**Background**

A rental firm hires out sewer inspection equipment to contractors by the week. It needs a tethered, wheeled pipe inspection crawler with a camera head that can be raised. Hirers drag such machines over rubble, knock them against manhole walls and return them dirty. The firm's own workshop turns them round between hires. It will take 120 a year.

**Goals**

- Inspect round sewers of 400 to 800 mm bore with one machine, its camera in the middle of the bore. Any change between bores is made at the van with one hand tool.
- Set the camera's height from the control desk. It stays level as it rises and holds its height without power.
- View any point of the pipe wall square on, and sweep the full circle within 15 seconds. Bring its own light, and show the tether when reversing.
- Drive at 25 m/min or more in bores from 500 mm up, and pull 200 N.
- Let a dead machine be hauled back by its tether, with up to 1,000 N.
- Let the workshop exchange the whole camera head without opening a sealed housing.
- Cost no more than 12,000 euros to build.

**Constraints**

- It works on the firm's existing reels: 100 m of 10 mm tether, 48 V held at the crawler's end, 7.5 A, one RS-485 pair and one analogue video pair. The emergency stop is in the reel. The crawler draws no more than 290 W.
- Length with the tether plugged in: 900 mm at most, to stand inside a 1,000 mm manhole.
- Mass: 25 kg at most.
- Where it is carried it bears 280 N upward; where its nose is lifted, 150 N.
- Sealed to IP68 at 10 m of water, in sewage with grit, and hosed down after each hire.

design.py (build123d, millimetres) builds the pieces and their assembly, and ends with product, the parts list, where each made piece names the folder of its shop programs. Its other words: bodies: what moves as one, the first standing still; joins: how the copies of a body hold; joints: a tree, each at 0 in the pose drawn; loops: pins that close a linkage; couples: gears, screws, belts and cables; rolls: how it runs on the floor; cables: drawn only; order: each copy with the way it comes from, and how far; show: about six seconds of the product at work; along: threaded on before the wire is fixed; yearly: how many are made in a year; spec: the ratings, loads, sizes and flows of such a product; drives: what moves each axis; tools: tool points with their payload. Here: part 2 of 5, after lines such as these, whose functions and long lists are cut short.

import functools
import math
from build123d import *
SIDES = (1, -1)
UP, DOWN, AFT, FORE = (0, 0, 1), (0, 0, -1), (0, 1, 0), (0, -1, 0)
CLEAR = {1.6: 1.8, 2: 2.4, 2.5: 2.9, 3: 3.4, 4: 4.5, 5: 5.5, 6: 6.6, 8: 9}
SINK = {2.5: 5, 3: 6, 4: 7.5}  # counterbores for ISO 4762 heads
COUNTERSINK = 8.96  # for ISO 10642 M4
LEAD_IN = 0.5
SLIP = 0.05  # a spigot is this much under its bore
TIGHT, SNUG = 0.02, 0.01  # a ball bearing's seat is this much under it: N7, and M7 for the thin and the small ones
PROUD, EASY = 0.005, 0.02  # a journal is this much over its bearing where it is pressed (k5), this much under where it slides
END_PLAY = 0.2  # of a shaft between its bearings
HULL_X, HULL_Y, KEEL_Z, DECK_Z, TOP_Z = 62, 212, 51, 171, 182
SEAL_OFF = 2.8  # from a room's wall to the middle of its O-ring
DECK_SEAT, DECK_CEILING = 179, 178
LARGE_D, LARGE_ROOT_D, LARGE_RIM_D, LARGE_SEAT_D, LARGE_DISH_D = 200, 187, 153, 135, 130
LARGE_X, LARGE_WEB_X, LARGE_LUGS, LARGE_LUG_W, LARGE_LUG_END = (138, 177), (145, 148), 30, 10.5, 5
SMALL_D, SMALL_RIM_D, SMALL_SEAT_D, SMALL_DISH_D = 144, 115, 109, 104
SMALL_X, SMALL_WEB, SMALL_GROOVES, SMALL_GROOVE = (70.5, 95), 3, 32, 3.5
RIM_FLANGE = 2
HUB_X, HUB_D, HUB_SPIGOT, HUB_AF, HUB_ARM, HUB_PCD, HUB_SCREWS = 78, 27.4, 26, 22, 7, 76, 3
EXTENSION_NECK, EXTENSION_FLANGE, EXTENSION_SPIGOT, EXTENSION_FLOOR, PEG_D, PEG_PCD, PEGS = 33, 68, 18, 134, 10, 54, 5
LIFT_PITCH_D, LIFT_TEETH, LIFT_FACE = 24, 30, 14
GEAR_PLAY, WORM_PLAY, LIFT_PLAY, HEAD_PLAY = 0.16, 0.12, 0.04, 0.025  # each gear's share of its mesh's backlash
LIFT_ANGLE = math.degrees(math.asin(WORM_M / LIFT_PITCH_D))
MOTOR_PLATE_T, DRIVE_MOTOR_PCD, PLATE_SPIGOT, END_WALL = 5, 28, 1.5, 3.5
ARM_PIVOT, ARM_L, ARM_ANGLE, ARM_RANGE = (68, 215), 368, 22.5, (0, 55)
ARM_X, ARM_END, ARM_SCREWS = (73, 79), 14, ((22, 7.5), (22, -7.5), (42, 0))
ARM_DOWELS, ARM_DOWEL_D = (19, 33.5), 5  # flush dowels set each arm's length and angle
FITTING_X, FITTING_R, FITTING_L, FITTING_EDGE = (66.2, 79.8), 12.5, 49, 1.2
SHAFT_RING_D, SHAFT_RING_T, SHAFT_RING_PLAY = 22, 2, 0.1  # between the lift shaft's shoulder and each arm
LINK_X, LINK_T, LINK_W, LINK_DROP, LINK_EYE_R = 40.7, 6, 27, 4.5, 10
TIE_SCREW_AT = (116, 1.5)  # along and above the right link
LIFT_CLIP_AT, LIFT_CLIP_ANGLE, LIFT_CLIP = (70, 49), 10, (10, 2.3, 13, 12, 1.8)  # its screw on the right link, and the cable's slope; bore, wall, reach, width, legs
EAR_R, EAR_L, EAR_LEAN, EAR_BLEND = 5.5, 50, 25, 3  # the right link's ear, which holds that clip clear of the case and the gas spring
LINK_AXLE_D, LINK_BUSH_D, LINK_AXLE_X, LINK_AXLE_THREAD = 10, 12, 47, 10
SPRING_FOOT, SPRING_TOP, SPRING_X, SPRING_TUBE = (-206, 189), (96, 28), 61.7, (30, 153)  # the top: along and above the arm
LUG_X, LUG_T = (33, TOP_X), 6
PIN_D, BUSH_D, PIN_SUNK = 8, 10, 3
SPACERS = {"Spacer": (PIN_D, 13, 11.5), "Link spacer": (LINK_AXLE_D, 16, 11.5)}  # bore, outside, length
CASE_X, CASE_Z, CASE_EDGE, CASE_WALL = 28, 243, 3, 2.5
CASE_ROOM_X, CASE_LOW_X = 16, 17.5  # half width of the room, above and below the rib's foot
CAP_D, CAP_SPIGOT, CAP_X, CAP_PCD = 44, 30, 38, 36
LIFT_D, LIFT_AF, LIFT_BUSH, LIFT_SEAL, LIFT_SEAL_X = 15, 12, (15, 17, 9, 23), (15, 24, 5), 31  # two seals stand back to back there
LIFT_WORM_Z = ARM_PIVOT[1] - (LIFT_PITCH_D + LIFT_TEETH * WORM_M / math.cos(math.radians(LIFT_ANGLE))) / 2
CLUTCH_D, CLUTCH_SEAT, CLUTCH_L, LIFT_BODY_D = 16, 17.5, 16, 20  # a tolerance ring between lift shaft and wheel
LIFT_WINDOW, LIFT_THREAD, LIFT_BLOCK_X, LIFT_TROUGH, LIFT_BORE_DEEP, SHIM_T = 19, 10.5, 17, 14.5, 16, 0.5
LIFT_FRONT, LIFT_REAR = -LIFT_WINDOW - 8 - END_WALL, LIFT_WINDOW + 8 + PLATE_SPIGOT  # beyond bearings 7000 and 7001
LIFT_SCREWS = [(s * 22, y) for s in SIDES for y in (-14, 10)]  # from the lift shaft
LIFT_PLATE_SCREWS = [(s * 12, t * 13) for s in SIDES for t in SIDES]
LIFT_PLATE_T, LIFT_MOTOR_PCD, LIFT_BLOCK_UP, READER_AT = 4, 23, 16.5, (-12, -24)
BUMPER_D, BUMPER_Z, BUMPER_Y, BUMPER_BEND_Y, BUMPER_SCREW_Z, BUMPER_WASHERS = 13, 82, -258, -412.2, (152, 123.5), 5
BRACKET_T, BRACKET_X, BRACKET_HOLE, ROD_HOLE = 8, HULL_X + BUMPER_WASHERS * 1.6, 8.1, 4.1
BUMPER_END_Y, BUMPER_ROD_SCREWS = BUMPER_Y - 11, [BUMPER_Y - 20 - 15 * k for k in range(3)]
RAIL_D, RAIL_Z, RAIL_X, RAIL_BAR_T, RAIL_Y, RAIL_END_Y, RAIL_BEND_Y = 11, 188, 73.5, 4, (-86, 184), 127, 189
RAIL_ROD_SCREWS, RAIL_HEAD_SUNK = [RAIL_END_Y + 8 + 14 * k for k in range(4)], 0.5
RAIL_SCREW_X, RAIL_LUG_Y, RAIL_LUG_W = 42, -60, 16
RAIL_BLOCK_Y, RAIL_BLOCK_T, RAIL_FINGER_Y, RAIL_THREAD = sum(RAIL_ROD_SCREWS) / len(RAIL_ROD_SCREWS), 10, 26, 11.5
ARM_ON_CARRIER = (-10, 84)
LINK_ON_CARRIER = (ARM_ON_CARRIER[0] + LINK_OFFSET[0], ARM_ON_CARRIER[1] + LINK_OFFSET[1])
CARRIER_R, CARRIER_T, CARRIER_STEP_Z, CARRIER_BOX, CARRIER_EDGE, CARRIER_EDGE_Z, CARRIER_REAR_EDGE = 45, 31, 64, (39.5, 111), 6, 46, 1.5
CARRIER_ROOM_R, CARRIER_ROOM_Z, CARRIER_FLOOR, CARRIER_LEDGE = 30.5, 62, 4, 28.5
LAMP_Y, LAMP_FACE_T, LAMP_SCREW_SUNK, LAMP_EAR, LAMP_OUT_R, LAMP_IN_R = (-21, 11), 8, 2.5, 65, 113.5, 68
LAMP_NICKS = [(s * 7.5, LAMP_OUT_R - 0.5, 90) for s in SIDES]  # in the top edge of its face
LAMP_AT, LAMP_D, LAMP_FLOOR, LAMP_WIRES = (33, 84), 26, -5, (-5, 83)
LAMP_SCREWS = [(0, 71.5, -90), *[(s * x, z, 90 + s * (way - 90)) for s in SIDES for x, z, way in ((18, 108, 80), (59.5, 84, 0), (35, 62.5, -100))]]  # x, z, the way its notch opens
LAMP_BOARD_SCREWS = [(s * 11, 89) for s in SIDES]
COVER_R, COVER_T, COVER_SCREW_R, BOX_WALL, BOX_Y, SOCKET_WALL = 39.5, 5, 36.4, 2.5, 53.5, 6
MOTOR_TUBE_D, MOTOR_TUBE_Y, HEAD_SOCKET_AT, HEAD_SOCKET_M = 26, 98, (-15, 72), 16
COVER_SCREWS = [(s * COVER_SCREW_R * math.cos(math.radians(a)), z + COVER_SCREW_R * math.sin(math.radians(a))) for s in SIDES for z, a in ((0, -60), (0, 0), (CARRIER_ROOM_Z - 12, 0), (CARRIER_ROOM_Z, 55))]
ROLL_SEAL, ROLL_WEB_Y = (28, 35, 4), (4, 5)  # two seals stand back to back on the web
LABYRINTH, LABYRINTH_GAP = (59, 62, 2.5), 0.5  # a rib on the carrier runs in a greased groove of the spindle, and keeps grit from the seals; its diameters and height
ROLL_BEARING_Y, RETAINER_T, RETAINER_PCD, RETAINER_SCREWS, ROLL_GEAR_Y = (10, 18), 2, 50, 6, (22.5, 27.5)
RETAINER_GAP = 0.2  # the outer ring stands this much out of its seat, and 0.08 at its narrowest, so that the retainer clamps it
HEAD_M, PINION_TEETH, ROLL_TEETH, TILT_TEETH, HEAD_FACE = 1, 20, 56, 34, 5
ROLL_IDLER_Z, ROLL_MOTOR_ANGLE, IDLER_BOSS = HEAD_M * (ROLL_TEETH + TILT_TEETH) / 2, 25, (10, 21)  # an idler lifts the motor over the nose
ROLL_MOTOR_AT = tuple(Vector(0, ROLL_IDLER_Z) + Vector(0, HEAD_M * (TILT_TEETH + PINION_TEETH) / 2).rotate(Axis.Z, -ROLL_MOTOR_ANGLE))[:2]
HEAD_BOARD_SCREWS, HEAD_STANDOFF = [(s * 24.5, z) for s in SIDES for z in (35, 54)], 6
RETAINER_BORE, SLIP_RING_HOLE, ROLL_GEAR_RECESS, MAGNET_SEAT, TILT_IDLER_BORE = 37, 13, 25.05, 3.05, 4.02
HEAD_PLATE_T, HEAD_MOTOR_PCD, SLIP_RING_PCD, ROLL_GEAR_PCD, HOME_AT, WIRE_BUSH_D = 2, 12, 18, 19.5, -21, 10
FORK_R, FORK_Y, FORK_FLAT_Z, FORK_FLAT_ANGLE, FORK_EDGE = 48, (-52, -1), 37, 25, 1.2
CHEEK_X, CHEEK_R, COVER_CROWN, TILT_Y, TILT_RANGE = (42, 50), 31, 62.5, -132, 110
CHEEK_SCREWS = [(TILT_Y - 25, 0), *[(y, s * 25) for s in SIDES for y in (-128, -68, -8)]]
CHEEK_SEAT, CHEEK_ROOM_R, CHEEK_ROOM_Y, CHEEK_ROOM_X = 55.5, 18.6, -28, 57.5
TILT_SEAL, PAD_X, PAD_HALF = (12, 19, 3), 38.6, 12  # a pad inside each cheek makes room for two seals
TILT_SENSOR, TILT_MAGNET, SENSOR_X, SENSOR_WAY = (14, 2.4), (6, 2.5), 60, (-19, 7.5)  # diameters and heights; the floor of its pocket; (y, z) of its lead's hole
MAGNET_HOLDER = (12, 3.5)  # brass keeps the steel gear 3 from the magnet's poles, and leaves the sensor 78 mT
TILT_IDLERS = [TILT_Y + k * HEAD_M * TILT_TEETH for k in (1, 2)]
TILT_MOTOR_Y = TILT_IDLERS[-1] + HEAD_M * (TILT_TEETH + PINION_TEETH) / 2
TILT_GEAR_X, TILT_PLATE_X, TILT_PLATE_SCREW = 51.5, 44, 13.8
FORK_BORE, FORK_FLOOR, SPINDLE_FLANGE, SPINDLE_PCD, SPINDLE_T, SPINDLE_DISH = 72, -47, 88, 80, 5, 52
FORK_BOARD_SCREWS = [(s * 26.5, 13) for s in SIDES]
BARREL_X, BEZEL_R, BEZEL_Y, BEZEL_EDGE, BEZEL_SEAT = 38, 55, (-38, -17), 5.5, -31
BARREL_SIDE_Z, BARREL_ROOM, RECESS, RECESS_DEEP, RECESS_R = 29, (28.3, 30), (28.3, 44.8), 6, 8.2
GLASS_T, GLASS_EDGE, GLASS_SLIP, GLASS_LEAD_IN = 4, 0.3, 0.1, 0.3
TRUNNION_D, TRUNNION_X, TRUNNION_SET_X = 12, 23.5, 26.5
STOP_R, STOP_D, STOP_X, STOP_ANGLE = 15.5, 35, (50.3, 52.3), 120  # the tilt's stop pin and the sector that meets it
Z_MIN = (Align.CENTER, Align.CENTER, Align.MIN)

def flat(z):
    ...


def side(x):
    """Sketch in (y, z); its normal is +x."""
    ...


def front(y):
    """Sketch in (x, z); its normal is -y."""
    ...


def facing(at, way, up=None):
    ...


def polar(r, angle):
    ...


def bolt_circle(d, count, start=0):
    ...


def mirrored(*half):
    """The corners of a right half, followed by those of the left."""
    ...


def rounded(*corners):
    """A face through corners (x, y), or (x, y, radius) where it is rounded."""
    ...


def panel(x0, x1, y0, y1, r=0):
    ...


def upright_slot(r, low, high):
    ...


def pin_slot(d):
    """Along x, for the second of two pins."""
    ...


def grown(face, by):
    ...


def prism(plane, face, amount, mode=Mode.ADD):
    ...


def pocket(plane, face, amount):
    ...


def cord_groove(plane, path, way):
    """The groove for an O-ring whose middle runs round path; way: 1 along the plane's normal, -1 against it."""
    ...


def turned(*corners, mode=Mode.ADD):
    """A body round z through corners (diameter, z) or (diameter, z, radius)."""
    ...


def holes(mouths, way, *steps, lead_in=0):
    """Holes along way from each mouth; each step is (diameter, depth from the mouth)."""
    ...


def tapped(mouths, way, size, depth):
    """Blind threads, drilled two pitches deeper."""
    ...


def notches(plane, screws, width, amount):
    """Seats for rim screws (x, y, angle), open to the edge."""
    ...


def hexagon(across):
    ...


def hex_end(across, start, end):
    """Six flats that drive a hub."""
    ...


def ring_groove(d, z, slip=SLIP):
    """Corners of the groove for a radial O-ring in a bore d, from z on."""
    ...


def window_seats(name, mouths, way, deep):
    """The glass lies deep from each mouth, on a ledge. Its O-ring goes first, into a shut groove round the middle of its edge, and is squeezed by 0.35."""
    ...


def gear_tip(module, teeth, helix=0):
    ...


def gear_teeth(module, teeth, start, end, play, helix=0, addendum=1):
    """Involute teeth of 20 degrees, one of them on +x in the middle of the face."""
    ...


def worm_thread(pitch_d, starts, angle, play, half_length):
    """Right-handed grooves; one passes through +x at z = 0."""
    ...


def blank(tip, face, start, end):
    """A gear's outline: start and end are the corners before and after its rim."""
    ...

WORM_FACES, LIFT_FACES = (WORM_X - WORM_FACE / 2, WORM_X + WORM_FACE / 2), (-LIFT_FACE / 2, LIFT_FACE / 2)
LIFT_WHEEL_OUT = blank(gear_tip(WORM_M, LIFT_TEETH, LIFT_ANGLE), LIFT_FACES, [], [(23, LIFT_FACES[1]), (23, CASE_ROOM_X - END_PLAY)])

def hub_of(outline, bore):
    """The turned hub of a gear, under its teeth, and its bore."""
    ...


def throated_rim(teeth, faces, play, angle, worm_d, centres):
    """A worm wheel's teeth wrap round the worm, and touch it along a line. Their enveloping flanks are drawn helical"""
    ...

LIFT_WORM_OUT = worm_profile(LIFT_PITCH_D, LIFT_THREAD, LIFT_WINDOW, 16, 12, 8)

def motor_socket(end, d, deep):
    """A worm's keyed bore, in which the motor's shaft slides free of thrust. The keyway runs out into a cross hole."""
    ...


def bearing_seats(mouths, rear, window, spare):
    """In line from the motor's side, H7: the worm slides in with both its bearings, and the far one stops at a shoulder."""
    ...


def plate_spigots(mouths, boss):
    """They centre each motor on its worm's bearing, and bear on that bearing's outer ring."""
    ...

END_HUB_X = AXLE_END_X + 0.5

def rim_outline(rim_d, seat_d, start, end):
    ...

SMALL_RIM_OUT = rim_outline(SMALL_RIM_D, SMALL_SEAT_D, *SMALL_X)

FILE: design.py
SMALL_RIM_IN = [(SMALL_DISH_D + 2, SMALL_X[0]), (SMALL_DISH_D, SMALL_X[0] + 1), (SMALL_DISH_D, SMALL_X[1] - SMALL_WEB, 2), (HUB_SPIGOT, SMALL_X[1] - SMALL_WEB), (HUB_SPIGOT, SMALL_X[1])]
LARGE_RIM_OUT = rim_outline(LARGE_RIM_D, LARGE_SEAT_D, *LARGE_X)
LARGE_RIM_DISH = [(LARGE_RIM_D - 8, LARGE_X[1]), (LARGE_DISH_D, LARGE_X[1] - 2), (LARGE_DISH_D, LARGE_WEB_X[1], 8), (EXTENSION_SPIGOT, LARGE_WEB_X[1]), (EXTENSION_SPIGOT, LARGE_WEB_X[0])]
LARGE_RIM_BACK = [(LARGE_RIM_D - 14, LARGE_X[0]), (LARGE_DISH_D, LARGE_X[0] + 1.5), (LARGE_DISH_D - 24, LARGE_WEB_X[0]), (EXTENSION_SPIGOT, LARGE_WEB_X[0])]


@functools.cache
def make_small_rim():
    with BuildPart() as rim:
        turned(*SMALL_RIM_OUT, *reversed(SMALL_RIM_IN))
        holes([(x, y, SMALL_X[1]) for x, y in bolt_circle(HUB_PCD, HUB_SCREWS)], DOWN, (CLEAR[5], SMALL_WEB))
    return rim.part


@functools.cache
def make_large_rim():
    """A deep dish; the extension's five pegs drive it."""
    with BuildPart() as rim:
        turned(*LARGE_RIM_OUT, *LARGE_RIM_DISH, *reversed(LARGE_RIM_BACK[:-1]))
        holes([(x, y, LARGE_WEB_X[0]) for x, y in bolt_circle(PEG_PCD, PEGS)], UP, (PEG_D, LARGE_WEB_X[1] - LARGE_WEB_X[0]))
    return rim.part


def tyre_bed(rim_d, seat_d, start, end):
    """The tyre's inside, from its outer side to its inner: the rim's channel."""
    return [(rim_d, end), (rim_d, end - RIM_FLANGE), (seat_d, end - RIM_FLANGE), (seat_d, start + RIM_FLANGE), (rim_d, start + RIM_FLANGE), (rim_d, start)]


def tread_gaps(count, root_d, outer_d, width_at_root, width_at_tip, start, end):
    gap = rounded((root_d / 2, -width_at_root / 2), (outer_d / 2 + 0.5, -width_at_tip / 2), (outer_d / 2 + 0.5, width_at_tip / 2), (root_d / 2, width_at_root / 2))
    with BuildSketch(flat(start - 2)) as gaps:
        with PolarLocations(0, count, 180 / count):
            add(gap)
    extrude(gaps.sketch, amount=end - start + 4, mode=Mode.SUBTRACT)


@functools.cache
def make_small_tyre():
    """Vulcanised on its rim."""
    start, end = SMALL_X
    with BuildPart() as tyre:
        turned((SMALL_RIM_D + 8, start - 0.7), (SMALL_D - 2 * SMALL_GROOVE - 2, start - 0.7), (SMALL_D, start + 2.5), (SMALL_D, end - 2.5), (SMALL_D - 2 * SMALL_GROOVE - 2, end + 0.7), (SMALL_RIM_D + 8, end + 0.7),
               *tyre_bed(SMALL_RIM_D, SMALL_SEAT_D, start, end))
        tread_gaps(SMALL_GROOVES, SMALL_D - 2 * SMALL_GROOVE, SMALL_D, SMALL_GROOVE, SMALL_GROOVE + 1, start, end)
    return tyre.part


@functools.cache
def make_large_tyre():
    """Block tread, vulcanised on its rim."""
    start, end = LARGE_X
    gap = math.pi * LARGE_D / LARGE_LUGS - LARGE_LUG_W
    with BuildPart() as tyre:
        turned((LARGE_RIM_D + 12, start - 1.5), (LARGE_ROOT_D - 2, start - 0.5), (LARGE_D, start + LARGE_LUG_END), (LARGE_D, end - LARGE_LUG_END), (LARGE_ROOT_D - 2, end + 0.5), (LARGE_RIM_D + 12, end + 1.5),
               *tyre_bed(LARGE_RIM_D, LARGE_SEAT_D, start, end))
        tread_gaps(LARGE_LUGS, LARGE_ROOT_D, LARGE_D, gap - 2, gap, start, end)
    return tyre.part


EXTENSION_OUT = [(EXTENSION_NECK - 1, SMALL_X[1]), (EXTENSION_NECK, SMALL_X[1] + 0.5), (EXTENSION_NECK, LARGE_WEB_X[0] - 9, 4), (EXTENSION_FLANGE, LARGE_WEB_X[0] - 4), (EXTENSION_FLANGE, LARGE_WEB_X[0])]
PEG_TOP, SPIGOT_TOP = LARGE_WEB_X[0] + 2.3, LARGE_WEB_X[1] - 0.3


@functools.cache
def make_extension():
    """Stacks a large wheel outside the small one, on the end hub's hexagon"""
    with BuildPart() as extension:
        turned((0, SMALL_X[1]), *EXTENSION_OUT, (EXTENSION_SPIGOT - SLIP, LARGE_WEB_X[0]), (EXTENSION_SPIGOT - SLIP, SPIGOT_TOP), (0, SPIGOT_TOP))
        with BuildSketch(flat(LARGE_WEB_X[0])):
            with PolarLocations(PEG_PCD / 2, PEGS):
                Circle(PEG_D / 2 - 0.1)
        extrude(amount=PEG_TOP - LARGE_WEB_X[0])
        holes([(0, 0, SMALL_X[1])], UP, (HUB_AF, EXTENSION_FLOOR - SMALL_X[1]), (14.5, SPIGOT_TOP - SMALL_X[1]))
        pocket(flat(SMALL_X[1]), hexagon(HUB_AF), END_HUB_X + 1.5 - SMALL_X[1])
    return extension.part


# ---------------------------------------------------------------- lift
SHAFT_END, SHAFT_SHOULDER = FITTING_X[1] - 0.3, FITTING_X[0] - SHAFT_RING_T
LIFT_JOURNAL = LIFT_D - EASY
LIFT_SHAFT_HALF = [(LIFT_AF - 0.8, SHAFT_END), (LIFT_D - 0.8, SHAFT_END - 1.5), (LIFT_D - 0.8, SHAFT_SHOULDER), (LIFT_JOURNAL, SHAFT_SHOULDER - 1)]
LIFT_SHAFT_OUT = [*[(d, -z) for d, z in LIFT_SHAFT_HALF], (LIFT_JOURNAL, -CASE_ROOM_X), (LIFT_BODY_D, -CASE_ROOM_X), (LIFT_BODY_D, LIFT_FACES[0]),
                  (CLUTCH_D - EASY, LIFT_FACES[0]), (CLUTCH_D - EASY, CASE_ROOM_X - 1), (LIFT_JOURNAL, CASE_ROOM_X - 0.5), *reversed(LIFT_SHAFT_HALF)]
CLUTCH_FLOOR = LIFT_FACES[0] + CLUTCH_L + END_PLAY


@functools.cache
def make_lift_shaft():
    with BuildPart() as shaft:
        turned((0, -SHAFT_END), *LIFT_SHAFT_OUT, (0, SHAFT_END))
        for s in SIDES:
            hex_end(LIFT_AF, *sorted((s * SHAFT_SHOULDER, s * SHAFT_END)))
            tapped([(0, 0, s * SHAFT_END)], (0, 0, -s), 8, 12.5)
    return shaft.part


@functools.cache
def make_shaft_ring():
    """Hard, like the shaft's narrow shoulder behind it; it spreads the shaft screw's pull over 250 mm2 of the arm's fitting"""
    with BuildPart() as ring:
        with BuildSketch():
            Circle(SHAFT_RING_D / 2)
            add(hexagon(LIFT_AF + SHAFT_RING_PLAY), mode=Mode.SUBTRACT)
        extrude(amount=SHAFT_RING_T)
    return ring.part


@functools.cache
def make_lift_wheel():
    """Bought, and bored to order. It has no key: its tolerance ring slips at 30 N m, so that a blow on the head breaks no tooth"""
    with BuildPart() as wheel:
        throated_rim(LIFT_TEETH, LIFT_FACES, LIFT_PLAY, LIFT_ANGLE, LIFT_PITCH_D, ARM_PIVOT[1] - LIFT_WORM_Z)
        hub_of(LIFT_WHEEL_OUT, CLUTCH_D)
        holes([(0, 0, LIFT_FACES[0])], UP, (CLUTCH_SEAT, CLUTCH_FLOOR - LIFT_FACES[0]), lead_in=0.3)
    return wheel.part


@functools.cache
def make_lift_worm():  # one start of 3.6 degrees: it locks itself, and is the lift's brake
    with BuildPart() as worm:
        turned((0, LIFT_WORM_OUT[0][1]), *LIFT_WORM_OUT, (0, LIFT_WORM_OUT[-1][1]))
        worm_thread(LIFT_PITCH_D, 1, LIFT_ANGLE, LIFT_PLAY, LIFT_THREAD)
        motor_socket(LIFT_WORM_OUT[-1][1], LIFT_MOTOR[3], LIFT_BORE_DEEP)
    return worm.part


@functools.cache
def make_lift_block():
    """Holds the lift's worm in a trough of mineral grease, between two angular contact bearings; drawn from the worm's middle"""
    seat, x, (start, end) = DECK_CEILING - LIFT_WORM_Z, LIFT_BLOCK_X, (LIFT_SCREWS[0][1] - 5, LIFT_SCREWS[1][1] + 5)
    with BuildPart() as block:
        prism(flat(-LIFT_BLOCK_UP), panel(-x, x, LIFT_FRONT, LIFT_REAR), 2 * LIFT_BLOCK_UP)
        prism(flat(seat), rounded(*mirrored((x, LIFT_FRONT), (x, start, 4.2), (x + 10, start), (x + 10, end), (x, end, 4.2), (x, LIFT_REAR))), -LIFT_BLOCK_UP - seat)
        pocket(flat(-LIFT_TROUGH), panel(-LIFT_TROUGH, LIFT_TROUGH, -LIFT_WINDOW, LIFT_WINDOW, 4.2), LIFT_TROUGH + LIFT_BLOCK_UP)
        bearing_seats([(0, LIFT_REAR, 0)], LIFT_REAR, LIFT_WINDOW, SHIM_T)
        tapped([(x, LIFT_REAR, z) for x, z in LIFT_PLATE_SCREWS], FORE, 3, 7)
        holes([(x, y, -LIFT_BLOCK_UP) for x, y in LIFT_SCREWS], UP, (SINK[4], seat - 10 + LIFT_BLOCK_UP), (CLEAR[4], seat + LIFT_BLOCK_UP))
        tapped([(*READER_AT, LIFT_BLOCK_UP)], DOWN, 3, 6)
    return block.part


@functools.cache
def make_lift_motor_plate():
    with BuildPart() as plate:
        prism(front(LIFT_REAR), panel(-LIFT_BLOCK_X, LIFT_BLOCK_X, -LIFT_BLOCK_UP, LIFT_BLOCK_UP, 2), -LIFT_PLATE_T)
        plate_spigots([(0, LIFT_REAR, 0)], LIFT_MOTOR[2])
        holes([(x, LIFT_REAR - PLATE_SPIGOT, z) for x, z in motor_screws(LIFT_MOTOR)], AFT, (SINK[3], PLATE_SPIGOT + 2.6), (CLEAR[2.5], PLATE_SPIGOT + LIFT_PLATE_T))
        holes([(x, LIFT_REAR, z) for x, z in LIFT_PLATE_SCREWS], AFT, (CLEAR[3], LIFT_PLATE_T))
    return plate.part


CAP_FACE, CAP_SEAT = CASE_ROOM_X + 1, LIFT_SEAL_X - LIFT_SEAL[2]  # under the bush's flange, and under the inner seal
CAP_OUT = [(CAP_SPIGOT - 1.5, CAP_FACE), (CAP_SPIGOT - SLIP, CAP_FACE + 1), *ring_groove(CAP_SPIGOT, CASE_X - 6), (CAP_SPIGOT - SLIP, CASE_X), (CAP_D, CASE_X), (CAP_D, CAP_X - 0.6), (CAP_D - 1.2, CAP_X)]
CAP_IN = [(LIFT_BUSH[1] + 1, CAP_FACE), (LIFT_BUSH[1], CAP_FACE + 0.5), (LIFT_BUSH[1], CAP_SEAT), (LIFT_SEAL[1], CAP_SEAT), (LIFT_SEAL[1], CAP_X - 0.5), (LIFT_SEAL[1] + 1, CAP_X)]
COLLAR_OUT = [(LIFT_SEAL[1] - 0.6, CAP_X - 1.5), (LIFT_SEAL[1] - 0.6, CAP_X), (19, CAP_X), (19, CAP_X + 8), (16.6, CAP_X + 12)]


@functools.cache
def make_lift_cap():
    """A plain bush inside; outside it two seals, back to back, with grease between them."""
    with BuildPart() as cap:
        turned(*CAP_OUT, *reversed(CAP_IN))
        holes([(x, y, CAP_X) for x, y in bolt_circle(CAP_PCD, 4, 45)], DOWN, (SINK[3], 3.2), (CLEAR[3], CAP_X - CASE_X))
    return cap.part


@functools.cache
def make_shaft_collar():
    """Its nose runs inside the cap: it keeps the seals in, and grit from them."""
    with BuildPart() as collar:
        turned((LIFT_D + 0.04, COLLAR_OUT[0][1]), *COLLAR_OUT, (LIFT_D + 0.04, COLLAR_OUT[-1][1]))
    return collar.part


def arm_screws():
    return [*ARM_SCREWS, *[(ARM_L - u, v) for u, v in ARM_SCREWS]]


def arm_dowels():
    return [*ARM_DOWELS, *[ARM_L - u for u in ARM_DOWELS]]


@functools.cache
def make_arm():
    """x runs from the lift shaft to the lamp, y is up."""
    with BuildPart() as arm:
        prism(Plane.XY, rounded((ARM_END, -13), (45, -14.5), (75, -11, 60), (140, -13), (ARM_L - ARM_END, -14), (ARM_L - ARM_END, 14), (88, 25, 150), (38, 19, 30), (ARM_END, 12.5)), ARM_X[1] - ARM_X[0])
        holes([(u, v, 0) for u, v in arm_screws()], UP, (CLEAR[4], ARM_X[1] - ARM_X[0]))
        holes([(u, 0, 0) for u in arm_dowels()], UP, (ARM_DOWEL_D, ARM_X[1] - ARM_X[0]))
    return arm.part


@functools.cache
def make_spring_lug():
    """Welded inside the arm."""
    u, v = SPRING_TOP
    with BuildPart() as lug:
        prism(Plane.XY, rounded((u - 15, 4, 2), (u + 15, 4, 2), (u + 6, v + 7, 7), (u - 6, v + 7, 7)), LUG_T)
        holes([(u, v, 0)], UP, (6, LUG_T))
    return lug.part


def fitting(r=FITTING_R):
    """An arm's end: an eye, and a tongue that lies behind the arm, with a hole for one dowel and a slot for the other."""
    prism(flat(FITTING_X[0]), rounded((-r, -r, r), (ARM_END - 0.1, -r), (ARM_END - 0.1, r), (-r, r, r)), FITTING_X[1] - FITTING_X[0])
    chamfer(faces().sort_by(Axis.Z)[-1].edges().sort_by(Axis.X)[:-1], FITTING_EDGE)
    prism(flat(FITTING_X[0]), rounded((0, -r), (FITTING_L - 16, -r, 6), (FITTING_L, -5, 4), (FITTING_L, 5, 4), (FITTING_L - 16, r, 6), (0, r)), ARM_X[0] - FITTING_X[0])
    chamfer(faces().sort_by(Axis.Z)[0].edges(), FITTING_EDGE)
    holes([(u, v, FITTING_X[0]) for u, v in ARM_SCREWS], UP, (4, ARM_X[0] - FITTING_X[0]))
    holes([(ARM_DOWELS[0], 0, FITTING_X[0])], UP, (ARM_DOWEL_D, ARM_X[0] - FITTING_X[0]))
    pocket(flat(FITTING_X[0]), Pos(ARM_DOWELS[1], 0) * pin_slot(ARM_DOWEL_D), ARM_X[0] - FITTING_X[0])


@functools.cache
def make_rear_fitting():
    with BuildPart() as end:
        fitting()
        pocket(flat(FITTING_X[0]), hexagon(LIFT_AF), FITTING_X[1] - FITTING_X[0])
    return end.part


@functools.cache
def make_front_fitting():
    with BuildPart() as end:
        fitting()
        holes([(0, 0, FITTING_X[0])], UP, (BUSH_D, FITTING_X[1] - FITTING_X[0]), lead_in=LEAD_IN)
    return end.part


def link_bar():
    """Keeps the carrier level. Its rear end arches over the lift shaft"""
    low, high, r = -LINK_W / 2 - LINK_DROP, LINK_W / 2 - LINK_DROP, LINK_EYE_R
    prism(Plane.XY, rounded((-11, -13, 9), (15, -13, 5), (24, -7, 12), (36, -7, 12), (50, low, 8), (ARM_L - 85, low), (ARM_L + r, 1 - r, r - 0.5), (ARM_L + r, r, r - 0.5), (ARM_L - 60, high),
                            (128, high), (75, high + 4, 3), (53, -2, 8), (34, 6.5, 20), (14, 17.5, 12), (-12, 18.5, 12), (-25, 7.5, 8)), LINK_T)
    holes([(0, 0, 0), (ARM_L, 0, 0)], UP, (LINK_BUSH_D, LINK_T))


@functools.cache
def make_link():  # the left one
    with BuildPart() as link:
        link_bar()
    return link.part


@functools.cache
def make_clip_link():
    """The right one. Its screw is a tie point for an accessory's lead; an ear carries the lift cable's clip"""
    ear = Pos(*LIFT_CLIP_AT) * Rot(0, 0, EAR_LEAN) * upright_slot(EAR_R, -EAR_L, 0)
    with BuildPart() as link:
        link_bar()
        prism(Plane.XY, ear, LINK_T)
        fillet(link.edges(Select.NEW).filter_by(Axis.Z), EAR_BLEND)
        holes([(*at, 0) for at in (TIE_SCREW_AT, LIFT_CLIP_AT)], UP, (5, LINK_T))
    return link.part


LINK_AXLE_OUT = [(LINK_AXLE_D - 1, -LINK_AXLE_X), (LINK_AXLE_D - EASY, 0.5 - LINK_AXLE_X), (LINK_AXLE_D - EASY, LINK_AXLE_X - 0.5), (LINK_AXLE_D - 1, LINK_AXLE_X)]


@functools.cache
def make_link_axle():
    """One runs through the deck and one through the carrier, with a link on each end"""
    with BuildPart() as axle:
        turned((0, -LINK_AXLE_X), *LINK_AXLE_OUT, (0, LINK_AXLE_X))
        for s in SIDES:
            tapped([(0, 0, s * LINK_AXLE_X)], (0, 0, -s), 6, LINK_AXLE_THREAD)
    return axle.part


def spacer_profile(name):
    _, d, length = SPACERS[name]
    return [(d - 1, 0), (d, 0.5), (d, length - 0.5), (d - 1, length)]


def spacer(name):
    bore, _, length = SPACERS[name]
    with BuildPart() as sleeve:
        turned((bore, 0), *spacer_profile(name), (bore, length))
    return sleeve.part


@functools.cache
def make_spacer():
    return spacer("Spacer")


@functools.cache
def make_link_spacer():
    return spacer("Link spacer")


# ---------------------------------------------------------------- bumper and rail
def hoop(d, half_width, leg, screws, sunk):
    """A U of rod: its legs lie along +y from y = 0, its bow in front. Sunk screws go through each leg from outside."""
    rim = (COUNTERSINK - CLEAR[4]) / 2 + sunk
    with BuildPart() as rod:
        with BuildLine() as path:
            Line((half_width, leg), (half_width, 0))
            ThreePointArc((half_width, 0), (0, -half_width), (-half_width, 0))
            Line((-half_width, 0), (-half_width, leg))
        with BuildSketch(Plane((half_width, leg, 0), z_dir=FORE)):
            Circle(d / 2)
        sweep(path=path.line)
        for s in SIDES:
            holes([(s * (half_width + d / 2 + 1), y, 0) for y in screws], (-s, 0, 0), (CLEAR[4], d + 2), lead_in=rim + 1)  # from 1 outside the rod, so that no cut starts on a tangent
    return rod.part


BUMPER_HOOP = (BUMPER_D, BRACKET_X + BRACKET_T + BUMPER_D / 2, BUMPER_END_Y - BUMPER_BEND_Y, [y - BUMPER_BEND_Y for y in BUMPER_ROD_SCREWS], 0)
RAIL_HOOP = (RAIL_D, RAIL_X + RAIL_BAR_T + RAIL_D / 2, RAIL_BEND_Y - RAIL_END_Y, [RAIL_BEND_Y - y for y in RAIL_ROD_SCREWS], RAIL_HEAD_SUNK)


@functools.cache
def make_bumper():
    return hoop(*BUMPER_HOOP)


@functools.cache
def make_rail():
    return hoop(*RAIL_HOOP)


@functools.cache
def make_bumper_bracket():
    """Drawn in (y, z). Its two large holes fit their screws closely, so that the bow keeps clear of the folded camera. Its small ones are drilled, as they are too narrow to laser-cut through 8 mm."""
    y, top, low = BUMPER_Y, BUMPER_SCREW_Z[0] + 12.5, BUMPER_Z - BUMPER_D / 2
    with BuildPart() as bracket:
        prism(Plane.XY, rounded((y - 60, low, 2), (y + 9, low, 16), (y + 9, 108, 2), (y + 12, 111, 2), (y + 12, top, 12), (y - 12, top, 12), (y - 12, 113, 2), (y - 6, 108, 2),
                                (y - 6, low + BUMPER_D, 5), (y - 60, low + BUMPER_D, 2)), BRACKET_T)
        holes([(y, z, 0) for z in BUMPER_SCREW_Z], UP, (BRACKET_HOLE, BRACKET_T))
        holes([(at, BUMPER_Z, 0) for at in BUMPER_ROD_SCREWS], UP, (ROD_HOLE, BRACKET_T))
    return bracket.part


@functools.cache
def make_rail_bar():
    """Drawn in (y, z)."""
    with BuildPart() as bar:
        prism(Plane.XY, panel(*RAIL_Y, RAIL_Z - RAIL_D / 2, RAIL_Z + RAIL_D / 2, 2), RAIL_BAR_T)
        holes([(y, RAIL_Z, 0) for y in RAIL_ROD_SCREWS], UP, (CLEAR[4], RAIL_BAR_T))
    return bar.part


@functools.cache
def make_rail_lug():
    """Welded inside the bar's front end and screwed onto the deck; its hole is wide for the weldment's tolerance"""
    r, end = RAIL_LUG_W / 2, RAIL_X - RAIL_SCREW_X
    with BuildPart() as lug:
        prism(Plane.XY, rounded((-r, -r, r), (end, -r), (end, r), (-r, r, r)), LUG_T)
        holes([(0, 0, 0)], UP, (CLEAR[5] + 0.5, LUG_T))
    return lug.part


@functools.cache
def make_rail_block():
    """The rail's four screws go through the bar into its back, and its two fingers take the carrying load into the deck"""
    r, end, y = RAIL_LUG_W / 2, RAIL_X - RAIL_SCREW_X, RAIL_FINGER_Y
    finger = [(end, y + r), (-r, y + r, r), (-r, y - r, r), (end - RAIL_LUG_W, y - r, 6.2)]
    with BuildPart() as block:
        prism(Plane.XY, rounded(*finger, *[(c[0], -c[1], *c[2:]) for c in reversed(finger)]), RAIL_BLOCK_T)
        holes([(0, s * y, 0) for s in SIDES], UP, (CLEAR[5], RAIL_BLOCK_T))
        tapped([(end, at - RAIL_BLOCK_Y, RAIL_Z - TOP_Z) for at in RAIL_ROD_SCREWS], (-1, 0, 0), 4, RAIL_THREAD)
    return block.part


# ---------------------------------------------------------------- carrier and lamp
def lamp_outline():
    """A kidney about the roll axis, with an ear at each end."""
    z = LAMP_AT[1]
    top, under = LAMP_OUT_R / math.cos(math.radians(24)), LAMP_IN_R / math.cos(math.radians(25))
    return rounded(*mirrored((0, under, LAMP_IN_R), (39.5, under - 39.5 * math.tan(math.radians(25)), 5), (51, 64, 18), (57.5, z - 7.5, 5), (LAMP_EAR, z - 5.5, 3), (LAMP_EAR, z + 5, 3),
                             (55, top - 55 * math.tan(math.radians(24)), 14), (0, top, LAMP_OUT_R)))


def lamp_room():
    x, z, r = *LAMP_AT, 15
    return rounded(*mirrored((12, z - 6, 20), (x - 6, z - r, r), (x + r, z - r, r), (x + r, z + r, r)))


def carrier_room():
    return upright_slot(CARRIER_ROOM_R, 0, CARRIER_ROOM_Z)

@functools.cache
def make_carrier():
    """Lamp housing and roll bearing's housing in one. Its rooms are"""
    r, (box_x, box_z), (boss_d, boss_y) = CARRIER_R, CARRIER_BOX, IDLER_BOSS
    gears = [(20, 31, 4.2), (20, 58, 3), (28, 64, 4.2), (28, 72, 4.2), (16, 88, 8)]
    bevel, seat = [(r - CARRIER_EDGE, 0), (r + CARRIER_EDGE, 0), (r, CARRIER_EDGE)], ROLL_BEARING_Y[1] - RETAINER_GAP
    rear_bevel = [(r - CARRIER_REAR_EDGE, CARRIER_T), (r, CARRIER_T - CARRIER_REAR_EDGE), (r + CARRIER_REAR_EDGE, CARRIER_T)]
    with BuildPart() as carrier:
        for top, length in ((LAMP_AT[1], CARRIER_T), (box_z, CARRIER_T - LAMP_Y[1])):  # behind the lamp it rises to the links' axle
            prism(front(CARRIER_T), rounded(*mirrored((r, -r, r), (r, CARRIER_STEP_Z - 4), (box_x, CARRIER_STEP_Z + 2, 5.5), (box_x, top, 6))), length)
        revolve(rounded(*bevel), Axis.Y, 180, mode=Mode.SUBTRACT)  # the bevel round the front, which runs out under the lamp
        revolve(rounded(*rear_bevel), Axis.Y, 180, mode=Mode.SUBTRACT)
        for s in SIDES:
            pocket(Plane.XY, rounded(*[(s * x, y) for x, y in rear_bevel]), CARRIER_STEP_Z)
            pocket(Plane.XY, rounded(*[(s * x, y) for x, y in bevel]), CARRIER_EDGE_Z)
            with Locations(facing((s * r, 0, CARRIER_EDGE_Z), AFT)):
                Cone(CARRIER_EDGE, 0, CARRIER_EDGE, align=Z_MIN, mode=Mode.SUBTRACT)
        with BuildSketch(front(0)):
            Circle(LABYRINTH[1] / 2)
            Circle(LABYRINTH[0] / 2, mode=Mode.SUBTRACT)
        extrude(amount=LABYRINTH[2])
        prism(front(LAMP_Y[1]), lamp_outline(), LAMP_Y[1] - LAMP_Y[0])
        pocket(front(LAMP_FLOOR), lamp_room(), LAMP_FLOOR - LAMP_Y[0])
        cord_groove(front(LAMP_Y[0]), grown(lamp_room(), SEAL_OFF - 0.6), -1)
        pocket(front(CARRIER_T), carrier_room(), CARRIER_T - CARRIER_LEDGE)
        pocket(front(CARRIER_LEDGE), rounded(*mirrored((CARRIER_ROOM_R, -CARRIER_ROOM_R, CARRIER_ROOM_R), (CARRIER_ROOM_R, 25, 4.5), (*gears[0][:2], 3), *gears[1:])), CARRIER_LEDGE - seat)
        pocket(front(seat), rounded(*mirrored(*gears)), seat - CARRIER_FLOOR)
        with Locations(facing((0, CARRIER_FLOOR, ROLL_IDLER_Z), AFT)):
            Cylinder(boss_d / 2, boss_y - CARRIER_FLOOR, align=Z_MIN)
        holes([(0, boss_y, ROLL_IDLER_Z)], FORE, (4, 7))
        cord_groove(front(CARRIER_T), grown(carrier_room(), SEAL_OFF - 0.6), 1)
        holes([(0, seat, 0)], FORE, (41, seat - ROLL_BEARING_Y[0]), (ROLL_SEAL[1], seat - ROLL_WEB_Y[1]), (31, seat), lead_in=LEAD_IN)  # crossed roller bearing, inner seal, web
        holes([(0, 0, 0)], AFT, (ROLL_SEAL[1], ROLL_WEB_Y[0]), lead_in=LEAD_IN)  # outer seal
        holes([(LAMP_WIRES[0], LAMP_FLOOR, LAMP_WIRES[1])], AFT, (8, CARRIER_FLOOR - LAMP_FLOOR))  # the lamp's wires and their plug
        tapped([(x, seat, z) for x, z in bolt_circle(RETAINER_PCD, RETAINER_SCREWS)], FORE, 3, 7)
        tapped([(x, CARRIER_LEDGE, z) for x, z in HEAD_BOARD_SCREWS], FORE, 3, 6)
        tapped([(x, CARRIER_T, z) for x, z in COVER_SCREWS], FORE, 3, 6)
        tapped([(x, LAMP_Y[0], z) for x, z, _ in LAMP_SCREWS], AFT, 3, 5.5)
        tapped([(x, LAMP_FLOOR, z) for x, z in LAMP_BOARD_SCREWS], AFT, 3, 5.5)
        for s in SIDES:
            holes([(s * LAMP_EAR, *ARM_ON_CARRIER)], (-s, 0, 0), (PIN_D, PIN_SUNK))  # the pin's shoulder bears here, not its thread
            tapped([(s * (LAMP_EAR - PIN_SUNK), *ARM_ON_CARRIER)], (-s, 0, 0), 6, 9.5)
            holes([(s * box_x, *LINK_ON_CARRIER)], (-s, 0, 0), (LINK_AXLE_D, box_x), lead_in=LEAD_IN)
    return carrier.part


@functools.cache
def make_lamp_face():
    face = LAMP_Y[0] - LAMP_FACE_T
    with BuildPart() as plate:
        prism(front(LAMP_Y[0]), lamp_outline(), LAMP_FACE_T)
        chamfer(plate.faces().sort_by(Axis.Y)[0].edges(), 1)
        holes([(s * LAMP_AT[0], face, LAMP_AT[1]) for s in SIDES], AFT, (LAMP_D, LAMP_FACE_T), lead_in=3.6)
        window_seats("Lamp", [(s * LAMP_AT[0], LAMP_Y[0], LAMP_AT[1]) for s in SIDES], FORE, GLASS_T)
        for places, width in ((LAMP_SCREWS, 6.4), (LAMP_NICKS, 5.4)):
            notches(front(face + LAMP_SCREW_SUNK), places, width, LAMP_SCREW_SUNK)
        holes([(x, LAMP_Y[0], z) for x, z, _ in LAMP_SCREWS], FORE, (CLEAR[3], LAMP_FACE_T - LAMP_SCREW_SUNK))
    return plate.part


@functools.cache
def make_carrier_cover():
    """Its box holds the head board and the lift cable's socket, M16 x 1.5, and its tube the roll motor"""
    back, r, (motor_x, motor_z), (socket_x, socket_z) = CARRIER_T + COVER_T, CARRIER_ROOM_R, ROLL_MOTOR_AT, HEAD_SOCKET_AT
    with BuildPart() as cover:
        prism(front(back), upright_slot(COVER_R, 0, CARRIER_ROOM_Z), COVER_T)
        chamfer(cover.faces().sort_by(Axis.Y)[-1].edges(), 0.6)
        prism(front(BOX_Y), upright_slot(r + BOX_WALL, 0, CARRIER_ROOM_Z), BOX_Y - back)
        with Locations(facing((motor_x, BOX_Y, motor_z), AFT)):
            Cylinder(MOTOR_TUBE_D / 2, MOTOR_TUBE_Y - BOX_Y, align=Z_MIN)
        pocket(front(CARRIER_T), carrier_room(), CARRIER_T - BOX_Y + SOCKET_WALL)
        pocket(front(CARRIER_T), rounded(*mirrored((r, -r, r), (r, CARRIER_ROOM_Z - 4, 8.5))), CARRIER_T - BOX_Y + BOX_WALL)
        holes([(motor_x, CARRIER_T, motor_z)], AFT, (MOTOR_TUBE_D - 2 * BOX_WALL, MOTOR_TUBE_Y - BOX_WALL - CARRIER_T))
        holes([(socket_x, BOX_Y, socket_z)], FORE, (HEAD_SOCKET_M, SOCKET_WALL))
        holes([(x, back, z) for x, z in COVER_SCREWS], FORE, (CLEAR[3], COVER_T))
    return cover.part


@functools.cache
def make_retainer():
    """Clamps the roll bearing's outer ring, and stands clear of the carrier"""
    with BuildPart() as ring:
        with BuildSketch():
            Circle(RETAINER_PCD / 2 + 4.5)
            Circle(RETAINER_BORE / 2, mode=Mode.SUBTRACT)
            with PolarLocations(RETAINER_PCD / 2, RETAINER_SCREWS, 30):
                Circle(CLEAR[3] / 2, mode=Mode.SUBTRACT)
        extrude(amount=RETAINER_T)
    return ring.part


def head_motor_holes(x=0, y=0):
    """(x, y, d) for a head motor's boss and screws."""
    return [(x, y, 7), *[(x + s * HEAD_MOTOR_PCD / 2, y, CLEAR[1.6]) for s in SIDES]]


@functools.cache
def make_roll_plate():
    """Carries the roll motor and the home switch, and holds the slip ring's stem still; the idler's pin locates it. Drawn in (x, z)"""
    (x, z), edge = ROLL_MOTOR_AT, CARRIER_ROOM_R - 1
    with BuildPart() as plate:
        prism(Plane.XY, rounded((8, HOME_AT - 6, 7), (12, 24, 4), (edge, 30, 2), (edge, 59, 2), (x + 10, z + 9.5, 9), (x - 9, z + 9.5, 9), (x - 12, 59, 4), (-edge, 59, 2), (-edge, 30, 2), (-12, 24, 4),
                                (-8, HOME_AT - 6, 7)), HEAD_PLATE_T)
        for x, z, d in [*head_motor_holes(x, z), (0, 0, WIRE_BUSH_D), (0, ROLL_IDLER_Z, 4), (0, HOME_AT, 4), *[(*at, CLEAR[3]) for at in HEAD_BOARD_SCREWS]]:
            holes([(x, z, 0)], UP, (d, HEAD_PLATE_T))
    return plate.part


# The next three turn about y of the carrier; their z is that y
SPINDLE_FACE, ROLL_JOURNAL, SLEEVE_RING_Y = FORK_Y[1] - SPINDLE_T, 25, 4
SPINDLE_OUT = [(FORK_BORE - 1.5, SPINDLE_FACE - 6), (FORK_BORE - SLIP, SPINDLE_FACE - 5), *ring_groove(FORK_BORE, SPINDLE_FACE - 4), (FORK_BORE - SLIP, SPINDLE_FACE), (SPINDLE_FLANGE - 0.2, SPINDLE_FACE),
               (SPINDLE_FLANGE - 0.2, FORK_Y[1]), (ROLL_JOURNAL, FORK_Y[1]), *ring_groove(ROLL_JOURNAL, SLEEVE_RING_Y, 0), (ROLL_JOURNAL, ROLL_BEARING_Y[1] + 1.3), (ROLL_JOURNAL - 1, ROLL_BEARING_Y[1] + 1.8)]
SLEEVE_OUT = [(ROLL_SEAL[0], FORK_Y[1]), (ROLL_SEAL[0], ROLL_BEARING_Y[0] - 1), (ROLL_SEAL[0] - 0.8, ROLL_BEARING_Y[0])]
SLEEVE_IN = [(ROLL_JOURNAL + 0.8, FORK_Y[1]), (ROLL_JOURNAL + EASY, FORK_Y[1] + 1), (ROLL_JOURNAL + EASY, ROLL_BEARING_Y[0])]
LABYRINTH_GROOVE = (LABYRINTH[0] - 2 * LABYRINTH_GAP, LABYRINTH[1] + 2 * LABYRINTH_GAP, -LABYRINTH[2] - LABYRINTH_GAP)  # its diameters and its floor
SPINDLE_FLOOR = SPINDLE_FACE + 1
SPINDLE_IN = [(SPINDLE_DISH, SPINDLE_FACE - 6), (SPINDLE_DISH, SPINDLE_FLOOR, 1), (SLIP_RING_HOLE, SPINDLE_FLOOR), (SLIP_RING_HOLE, SPINDLE_OUT[-1][1])]
SPINDLE_VENT = (3, 15, 1)  # width, reach and depth of a slot under the slip ring's flange
ROLL_GEAR_OUT = blank(gear_tip(HEAD_M, ROLL_TEETH), ROLL_GEAR_Y, [(31, ROLL_BEARING_Y[1]), (31, ROLL_GEAR_Y[0])], [])
PINION_OUT = blank(gear_tip(HEAD_M, PINION_TEETH), (5, 5 + HEAD_FACE), [(8.5, 0), (8.5, 5)], [])


@functools.cache
def make_spindle():
    """Shuts the fork's base, runs in the carrier, and carries the slip ring and the fork board. By its vent the camera's valve fills carrier and lamp too"""
    (width, reach, deep), (inner, outer, floor) = SPINDLE_VENT, LABYRINTH_GROOVE
    with BuildPart() as spindle:
        turned(*SPINDLE_OUT, *reversed(SPINDLE_IN))
        turned((inner, floor), (outer, floor), (outer, FORK_Y[1]), (inner, FORK_Y[1]), mode=Mode.SUBTRACT)
        pocket(flat(SPINDLE_FLOOR), panel(-reach, 0, -width / 2, width / 2, width / 2), deep)
        tapped([(x, y, SPINDLE_FLOOR) for x, y in bolt_circle(SLIP_RING_PCD, 3)], UP, 2, 4.5)
        tapped([(z, x, SPINDLE_IN[0][1]) for x, z in FORK_BOARD_SCREWS], UP, 2.5, 6)
        holes([(x, y, FORK_Y[1]) for x, y in bolt_circle(SPINDLE_PCD, 6, 30)], DOWN, (SINK[3], 3.2), (CLEAR[3], SPINDLE_T))
        tapped([(x, y, SPINDLE_OUT[-1][1]) for x, y in bolt_circle(ROLL_GEAR_PCD, 4, 45)], DOWN, 2.5, 6.5)
    return spindle.part


@functools.cache
def make_seal_sleeve():
    """The roll seals' track, hardened and ground. It is clamped with the bearing's inner ring, over an O-ring, and is changed when worn"""
    with BuildPart() as sleeve:
        turned(*SLEEVE_OUT, *reversed(SLEEVE_IN))
    return sleeve.part


@functools.cache
def make_roll_gear():
    """Its hub clamps the bearing's inner ring"""
    with BuildPart() as gear:
        gear_teeth(HEAD_M, ROLL_TEETH, *ROLL_GEAR_Y, HEAD_PLAY)
        hub_of(ROLL_GEAR_OUT, SPINDLE_IN[-1][0])
        holes([(0, 0, ROLL_BEARING_Y[1])], UP, (ROLL_GEAR_RECESS, 2))
        holes([(x, y, ROLL_GEAR_Y[1]) for x, y in bolt_circle(ROLL_GEAR_PCD, 4, 45)], DOWN, (SINK[2.5], 2.6), (CLEAR[2.5], 8))
        holes([(HOME_AT, 0, ROLL_GEAR_Y[1])], DOWN, (MAGNET_SEAT, 2))  # the home magnet
    return gear.part


@functools.cache
def make_pinion():  # on the roll motor and on the tilt motor
    with BuildPart() as gear:
        gear_teeth(HEAD_M, PINION_TEETH, PINION_OUT[2][1], PINION_OUT[3][1], HEAD_PLAY)
        hub_of(PINION_OUT, 3)
        holes([(4.25, 0, 2.5)], (-1, 0, 0), (2.5, 4.25))
    return gear.part


# ---------------------------------------------------------------- fork
def cheek_outline():
    return rounded((TILT_Y - CHEEK_R, -CHEEK_R, CHEEK_R), (FORK_Y[1], -CHEEK_R), (FORK_Y[1], CHEEK_R), (TILT_Y - CHEEK_R, CHEEK_R, CHEEK_R))


def cheek_room():
    return panel(TILT_Y - CHEEK_ROOM_R, CHEEK_ROOM_Y + CHEEK_ROOM_R, -CHEEK_ROOM_R, CHEEK_ROOM_R, CHEEK_ROOM_R)


@functools.cache
def make_fork():
    """The tilt gears lie on its +x cheek, the camera's wires on the other."""
    face, back = FORK_Y
    slope = (FORK_R + 2 - FORK_FLAT_Z) / math.tan(math.radians(FORK_FLAT_ANGLE))
    pad = [(CHEEK_X[0], TILT_Y - PAD_HALF - 4, 8.5), (PAD_X, TILT_Y - PAD_HALF), (PAD_X, TILT_Y + PAD_HALF), (CHEEK_X[0], TILT_Y + PAD_HALF + 4, 8.5)]
    with BuildPart() as fork:
        with BuildSketch(front(back)) as base:
            Circle(FORK_R)
            Rectangle(2 * CHEEK_X[1], 2 * CHEEK_R)
            fillet(base.vertices().filter_by_position(Axis.X, -FORK_R, FORK_R), 6.5)
        extrude(amount=back - face)
        prism(side(-CHEEK_X[1]), cheek_outline(), 2 * CHEEK_X[1])
        pocket(flat(-FORK_R), rounded(*mirrored((CHEEK_X[0], TILT_Y - 40), *pad, (CHEEK_X[0], face, 8.5))), 2 * FORK_R)
        for s in SIDES:
            pocket(side(-FORK_R), rounded((face, s * FORK_FLAT_Z), (face + slope, s * (FORK_R + 2)), (face, s * (FORK_R + 2))), 2 * FORK_R)
            pocket(side(-FORK_R), rounded((face, s * (FORK_FLAT_Z - FORK_EDGE)), (face + 4, s * (FORK_FLAT_Z - FORK_EDGE + 4)), (face, s * (FORK_R + 2))), 2 * FORK_R)
        holes([(0, back, 0)], FORE, (SPINDLE_FLANGE, SPINDLE_T), (FORK_BORE, back - FORK_FLOOR))
        holes([(0, SPINDLE_FACE, 0)], FORE, (FORK_BORE, 1), lead_in=LEAD_IN)
        tapped([(x, SPINDLE_FACE, z) for x, z in bolt_circle(SPINDLE_PCD, 6)], FORE, 3, 7)
        pocket(side(TILT_PLATE_X), panel(TILT_MOTOR_Y - 9.7, TILT_MOTOR_Y + 9.7, -17.7, 17.7, 5.2), CHEEK_X[1] - TILT_PLATE_X)
        holes([(TILT_PLATE_X, TILT_MOTOR_Y, 0)], (-1, 0, 0), (17, TILT_PLATE_X - 25))
        tapped([(TILT_PLATE_X, TILT_MOTOR_Y, s * TILT_PLATE_SCREW) for s in SIDES], (-1, 0, 0), 2.5, 5)
        holes([(CHEEK_X[1], y, 0) for y in TILT_IDLERS], (-1, 0, 0), (4, 6))
        holes([(-CHEEK_X[1], TILT_Y - STOP_R, 0)], (1, 0, 0), (4, 6))  # the stop pin
        holes([(-CHEEK_X[1], CHEEK_ROOM_Y, 0)], (1, 0, 0), (12, 18))  # the wires' way
        holes([(CHEEK_X[1], *SENSOR_WAY)], (-1, 0, 0), (6, 18))  # the tilt sensor's lead
        for s in SIDES:
            holes([(s * CHEEK_X[1], TILT_Y, 0)], (-s, 0, 0), (21 - SNUG, 5), (TILT_SEAL[1], CHEEK_X[1] - PAD_X), lead_in=LEAD_IN)  # bearing 6801, then two seals
            tapped([(s * CHEEK_X[1], y, z) for y, z in CHEEK_SCREWS], (-s, 0, 0), 3, 5.5)
            cord_groove(side(s * CHEEK_X[1]), grown(cheek_room(), SEAL_OFF - 0.6), -s)
    return fork.part


@functools.cache
def make_cheek_cover():
    """The +x one; its crown is a cylinder about the roll axis."""
    with BuildPart() as cover:
        prism(side(CHEEK_X[1]), cheek_outline(), COVER_CROWN - CHEEK_X[1] + 1)
        with Locations(facing((0, 0, 0), FORE)):
            Cylinder(COVER_CROWN, 200, align=Z_MIN, mode=Mode.INTERSECT)
        pocket(side(CHEEK_X[1]), cheek_room(), CHEEK_ROOM_X - CHEEK_X[1])
        with BuildSketch(side(CHEEK_ROOM_X)):  # for the tilt sensor and its lead
            with Locations((TILT_Y, 0)):
                Circle(TILT_SENSOR[0] / 2 + 0.05)
            add(panel(TILT_Y - 2, SENSOR_WAY[0] + 2, SENSOR_WAY[1] - 2.7, SENSOR_WAY[1] + 1.5, 2.1))
        extrude(amount=SENSOR_X - CHEEK_ROOM_X, mode=Mode.SUBTRACT)
        notches(side(CHEEK_SEAT), [(*CHEEK_SCREWS[0], 180)], 6.4, 10)
        holes([(CHEEK_SEAT, y, z) for y, z in CHEEK_SCREWS[1:]], (1, 0, 0), (SINK[3], 10))
        holes([(CHEEK_X[1], y, z) for y, z in CHEEK_SCREWS], (1, 0, 0), (CLEAR[3], CHEEK_SEAT - CHEEK_X[1]))
    return cover.part


@functools.cache
def make_tilt_plate():  # carries the tilt motor
    with BuildPart() as plate:
        prism(Plane.XY, panel(-17.5, 17.5, -9.5, 9.5, 5), HEAD_PLATE_T)
        for x, y, d in head_motor_holes():
            holes([(x, y, 0)], UP, (d, HEAD_PLATE_T))
        holes([(s * TILT_PLATE_SCREW, 0, 0) for s in SIDES], UP, (CLEAR[2.5], HEAD_PLATE_T))
    return plate.part


# The next four: z is the distance from the fork's middle plane
TILT_FACES = (TILT_GEAR_X, TILT_GEAR_X + HEAD_FACE)
TRUNNION_TRACK = (TRUNNION_D - EASY, BARREL_X - 1, CHEEK_X[1])  # hardened and ground, for the seals and the bearing
TRUNNION_STEM = [(TRUNNION_D - 1, TRUNNION_X), (TRUNNION_D - SLIP, TRUNNION_X + 0.5), *ring_groove(TRUNNION_D, BARREL_X - 5), (TRUNNION_D - SLIP, BARREL_X - 1.5), TRUNNION_TRACK[:2],
                 TRUNNION_TRACK[::2], (14.5, CHEEK_X[1])]
TILT_GEAR_OUT = blank(gear_tip(HEAD_M, TILT_TEETH), TILT_FACES, [*TRUNNION_STEM, (14.5, TILT_GEAR_X)], [])
TRUNNION_OUT = [*TRUNNION_STEM, (14.5, STOP_X[0]), (STOP_D, STOP_X[0]), (STOP_D, STOP_X[1])]  # before its sector is milled
TILT_IDLER_OUT = blank(gear_tip(HEAD_M, TILT_TEETH), TILT_FACES, [(9, CHEEK_X[1] + 0.1), (9, TILT_GEAR_X)], [(9, TILT_FACES[1]), (9, CHEEK_ROOM_X - 0.2)])
HOLDER_OUT = [(MAGNET_HOLDER[0] - SLIP, TILT_FACES[1] - deep) for deep in (MAGNET_HOLDER[1], 0)]
TRUNNION_FLAT, TRUNNION_BORE, TRUNNION_FLARE, TRUNNION_HEAD = 5.2, 6.5, 1, 16


def trunnion_flat():
    pocket(flat(TRUNNION_X), panel(TRUNNION_FLAT, 8, -6, 6), TRUNNION_SET_X + 2.5 - TRUNNION_X)


@functools.cache
def make_tilt_gear():  # the driven trunnion, with the magnet's holder in its face
    with BuildPart() as gear:
        gear_teeth(HEAD_M, TILT_TEETH, *TILT_FACES, HEAD_PLAY)
        turned((0, TRUNNION_X), *TRUNNION_STEM, (14.5, TILT_GEAR_X), (0, TILT_GEAR_X))
        holes([(0, 0, TILT_FACES[1])], DOWN, MAGNET_HOLDER)
        trunnion_flat()
    return gear.part


@functools.cache
def make_magnet_holder():  # a cup for the tilt sensor's magnet
    with BuildPart() as cup:
        turned((0, HOLDER_OUT[0][1]), *HOLDER_OUT, (0, TILT_FACES[1]))
        holes([(0, 0, TILT_FACES[1])], DOWN, (TILT_MAGNET[0] + SLIP, TILT_MAGNET[1]))
    return cup.part


@functools.cache
def make_trunnion():
    """Hollow, with both mouths flared, for the camera's wires. Its sector meets the stop pin 2.6 degrees beyond each end of the tilt, and spares them"""
    with BuildPart() as pin:
        with BuildSketch(flat(STOP_X[0])) as head:
            Circle(STOP_D / 2)
            add(rounded((0, 0), polar(3 * STOP_D, 180 - STOP_ANGLE / 2), polar(3 * STOP_D, 180 + STOP_ANGLE / 2)), mode=Mode.INTERSECT)
            Circle(TRUNNION_HEAD / 2)
            fillet(head.vertices().filter_by_position(Axis.X, -TRUNNION_HEAD / 3, 0), 3.2)
        extrude(amount=STOP_X[1] - STOP_X[0])
        turned((0, TRUNNION_X), *TRUNNION_STEM, (14.5, STOP_X[0]), (0, STOP_X[0]))
        holes([(0, 0, STOP_X[1])], DOWN, (TRUNNION_BORE, STOP_X[1] - TRUNNION_X), lead_in=TRUNNION_FLARE)
        holes([(0, 0, TRUNNION_X)], UP, (TRUNNION_BORE, TRUNNION_FLARE), lead_in=TRUNNION_FLARE)
        trunnion_flat()
    return pin.part


@functools.cache
def make_tilt_idler():  # two for the tilt, and the same for the roll
    with BuildPart() as gear:
        gear_teeth(HEAD_M, TILT_TEETH, *TILT_FACES, HEAD_PLAY)
        hub_of(TILT_IDLER_OUT, TILT_IDLER_BORE)
    return gear.part


# ---------------------------------------------------------------- camera
def bezel_outline():
    with BuildSketch() as outline:
        Circle(BEZEL_R)
        Rectangle(2 * BARREL_X, 2 * BEZEL_R + 2, mode=Mode.INTERSECT)
    return outline.face()


def recess():
    return panel(-RECESS[0], RECESS[0], -RECESS[1], RECESS[1], RECESS_R)
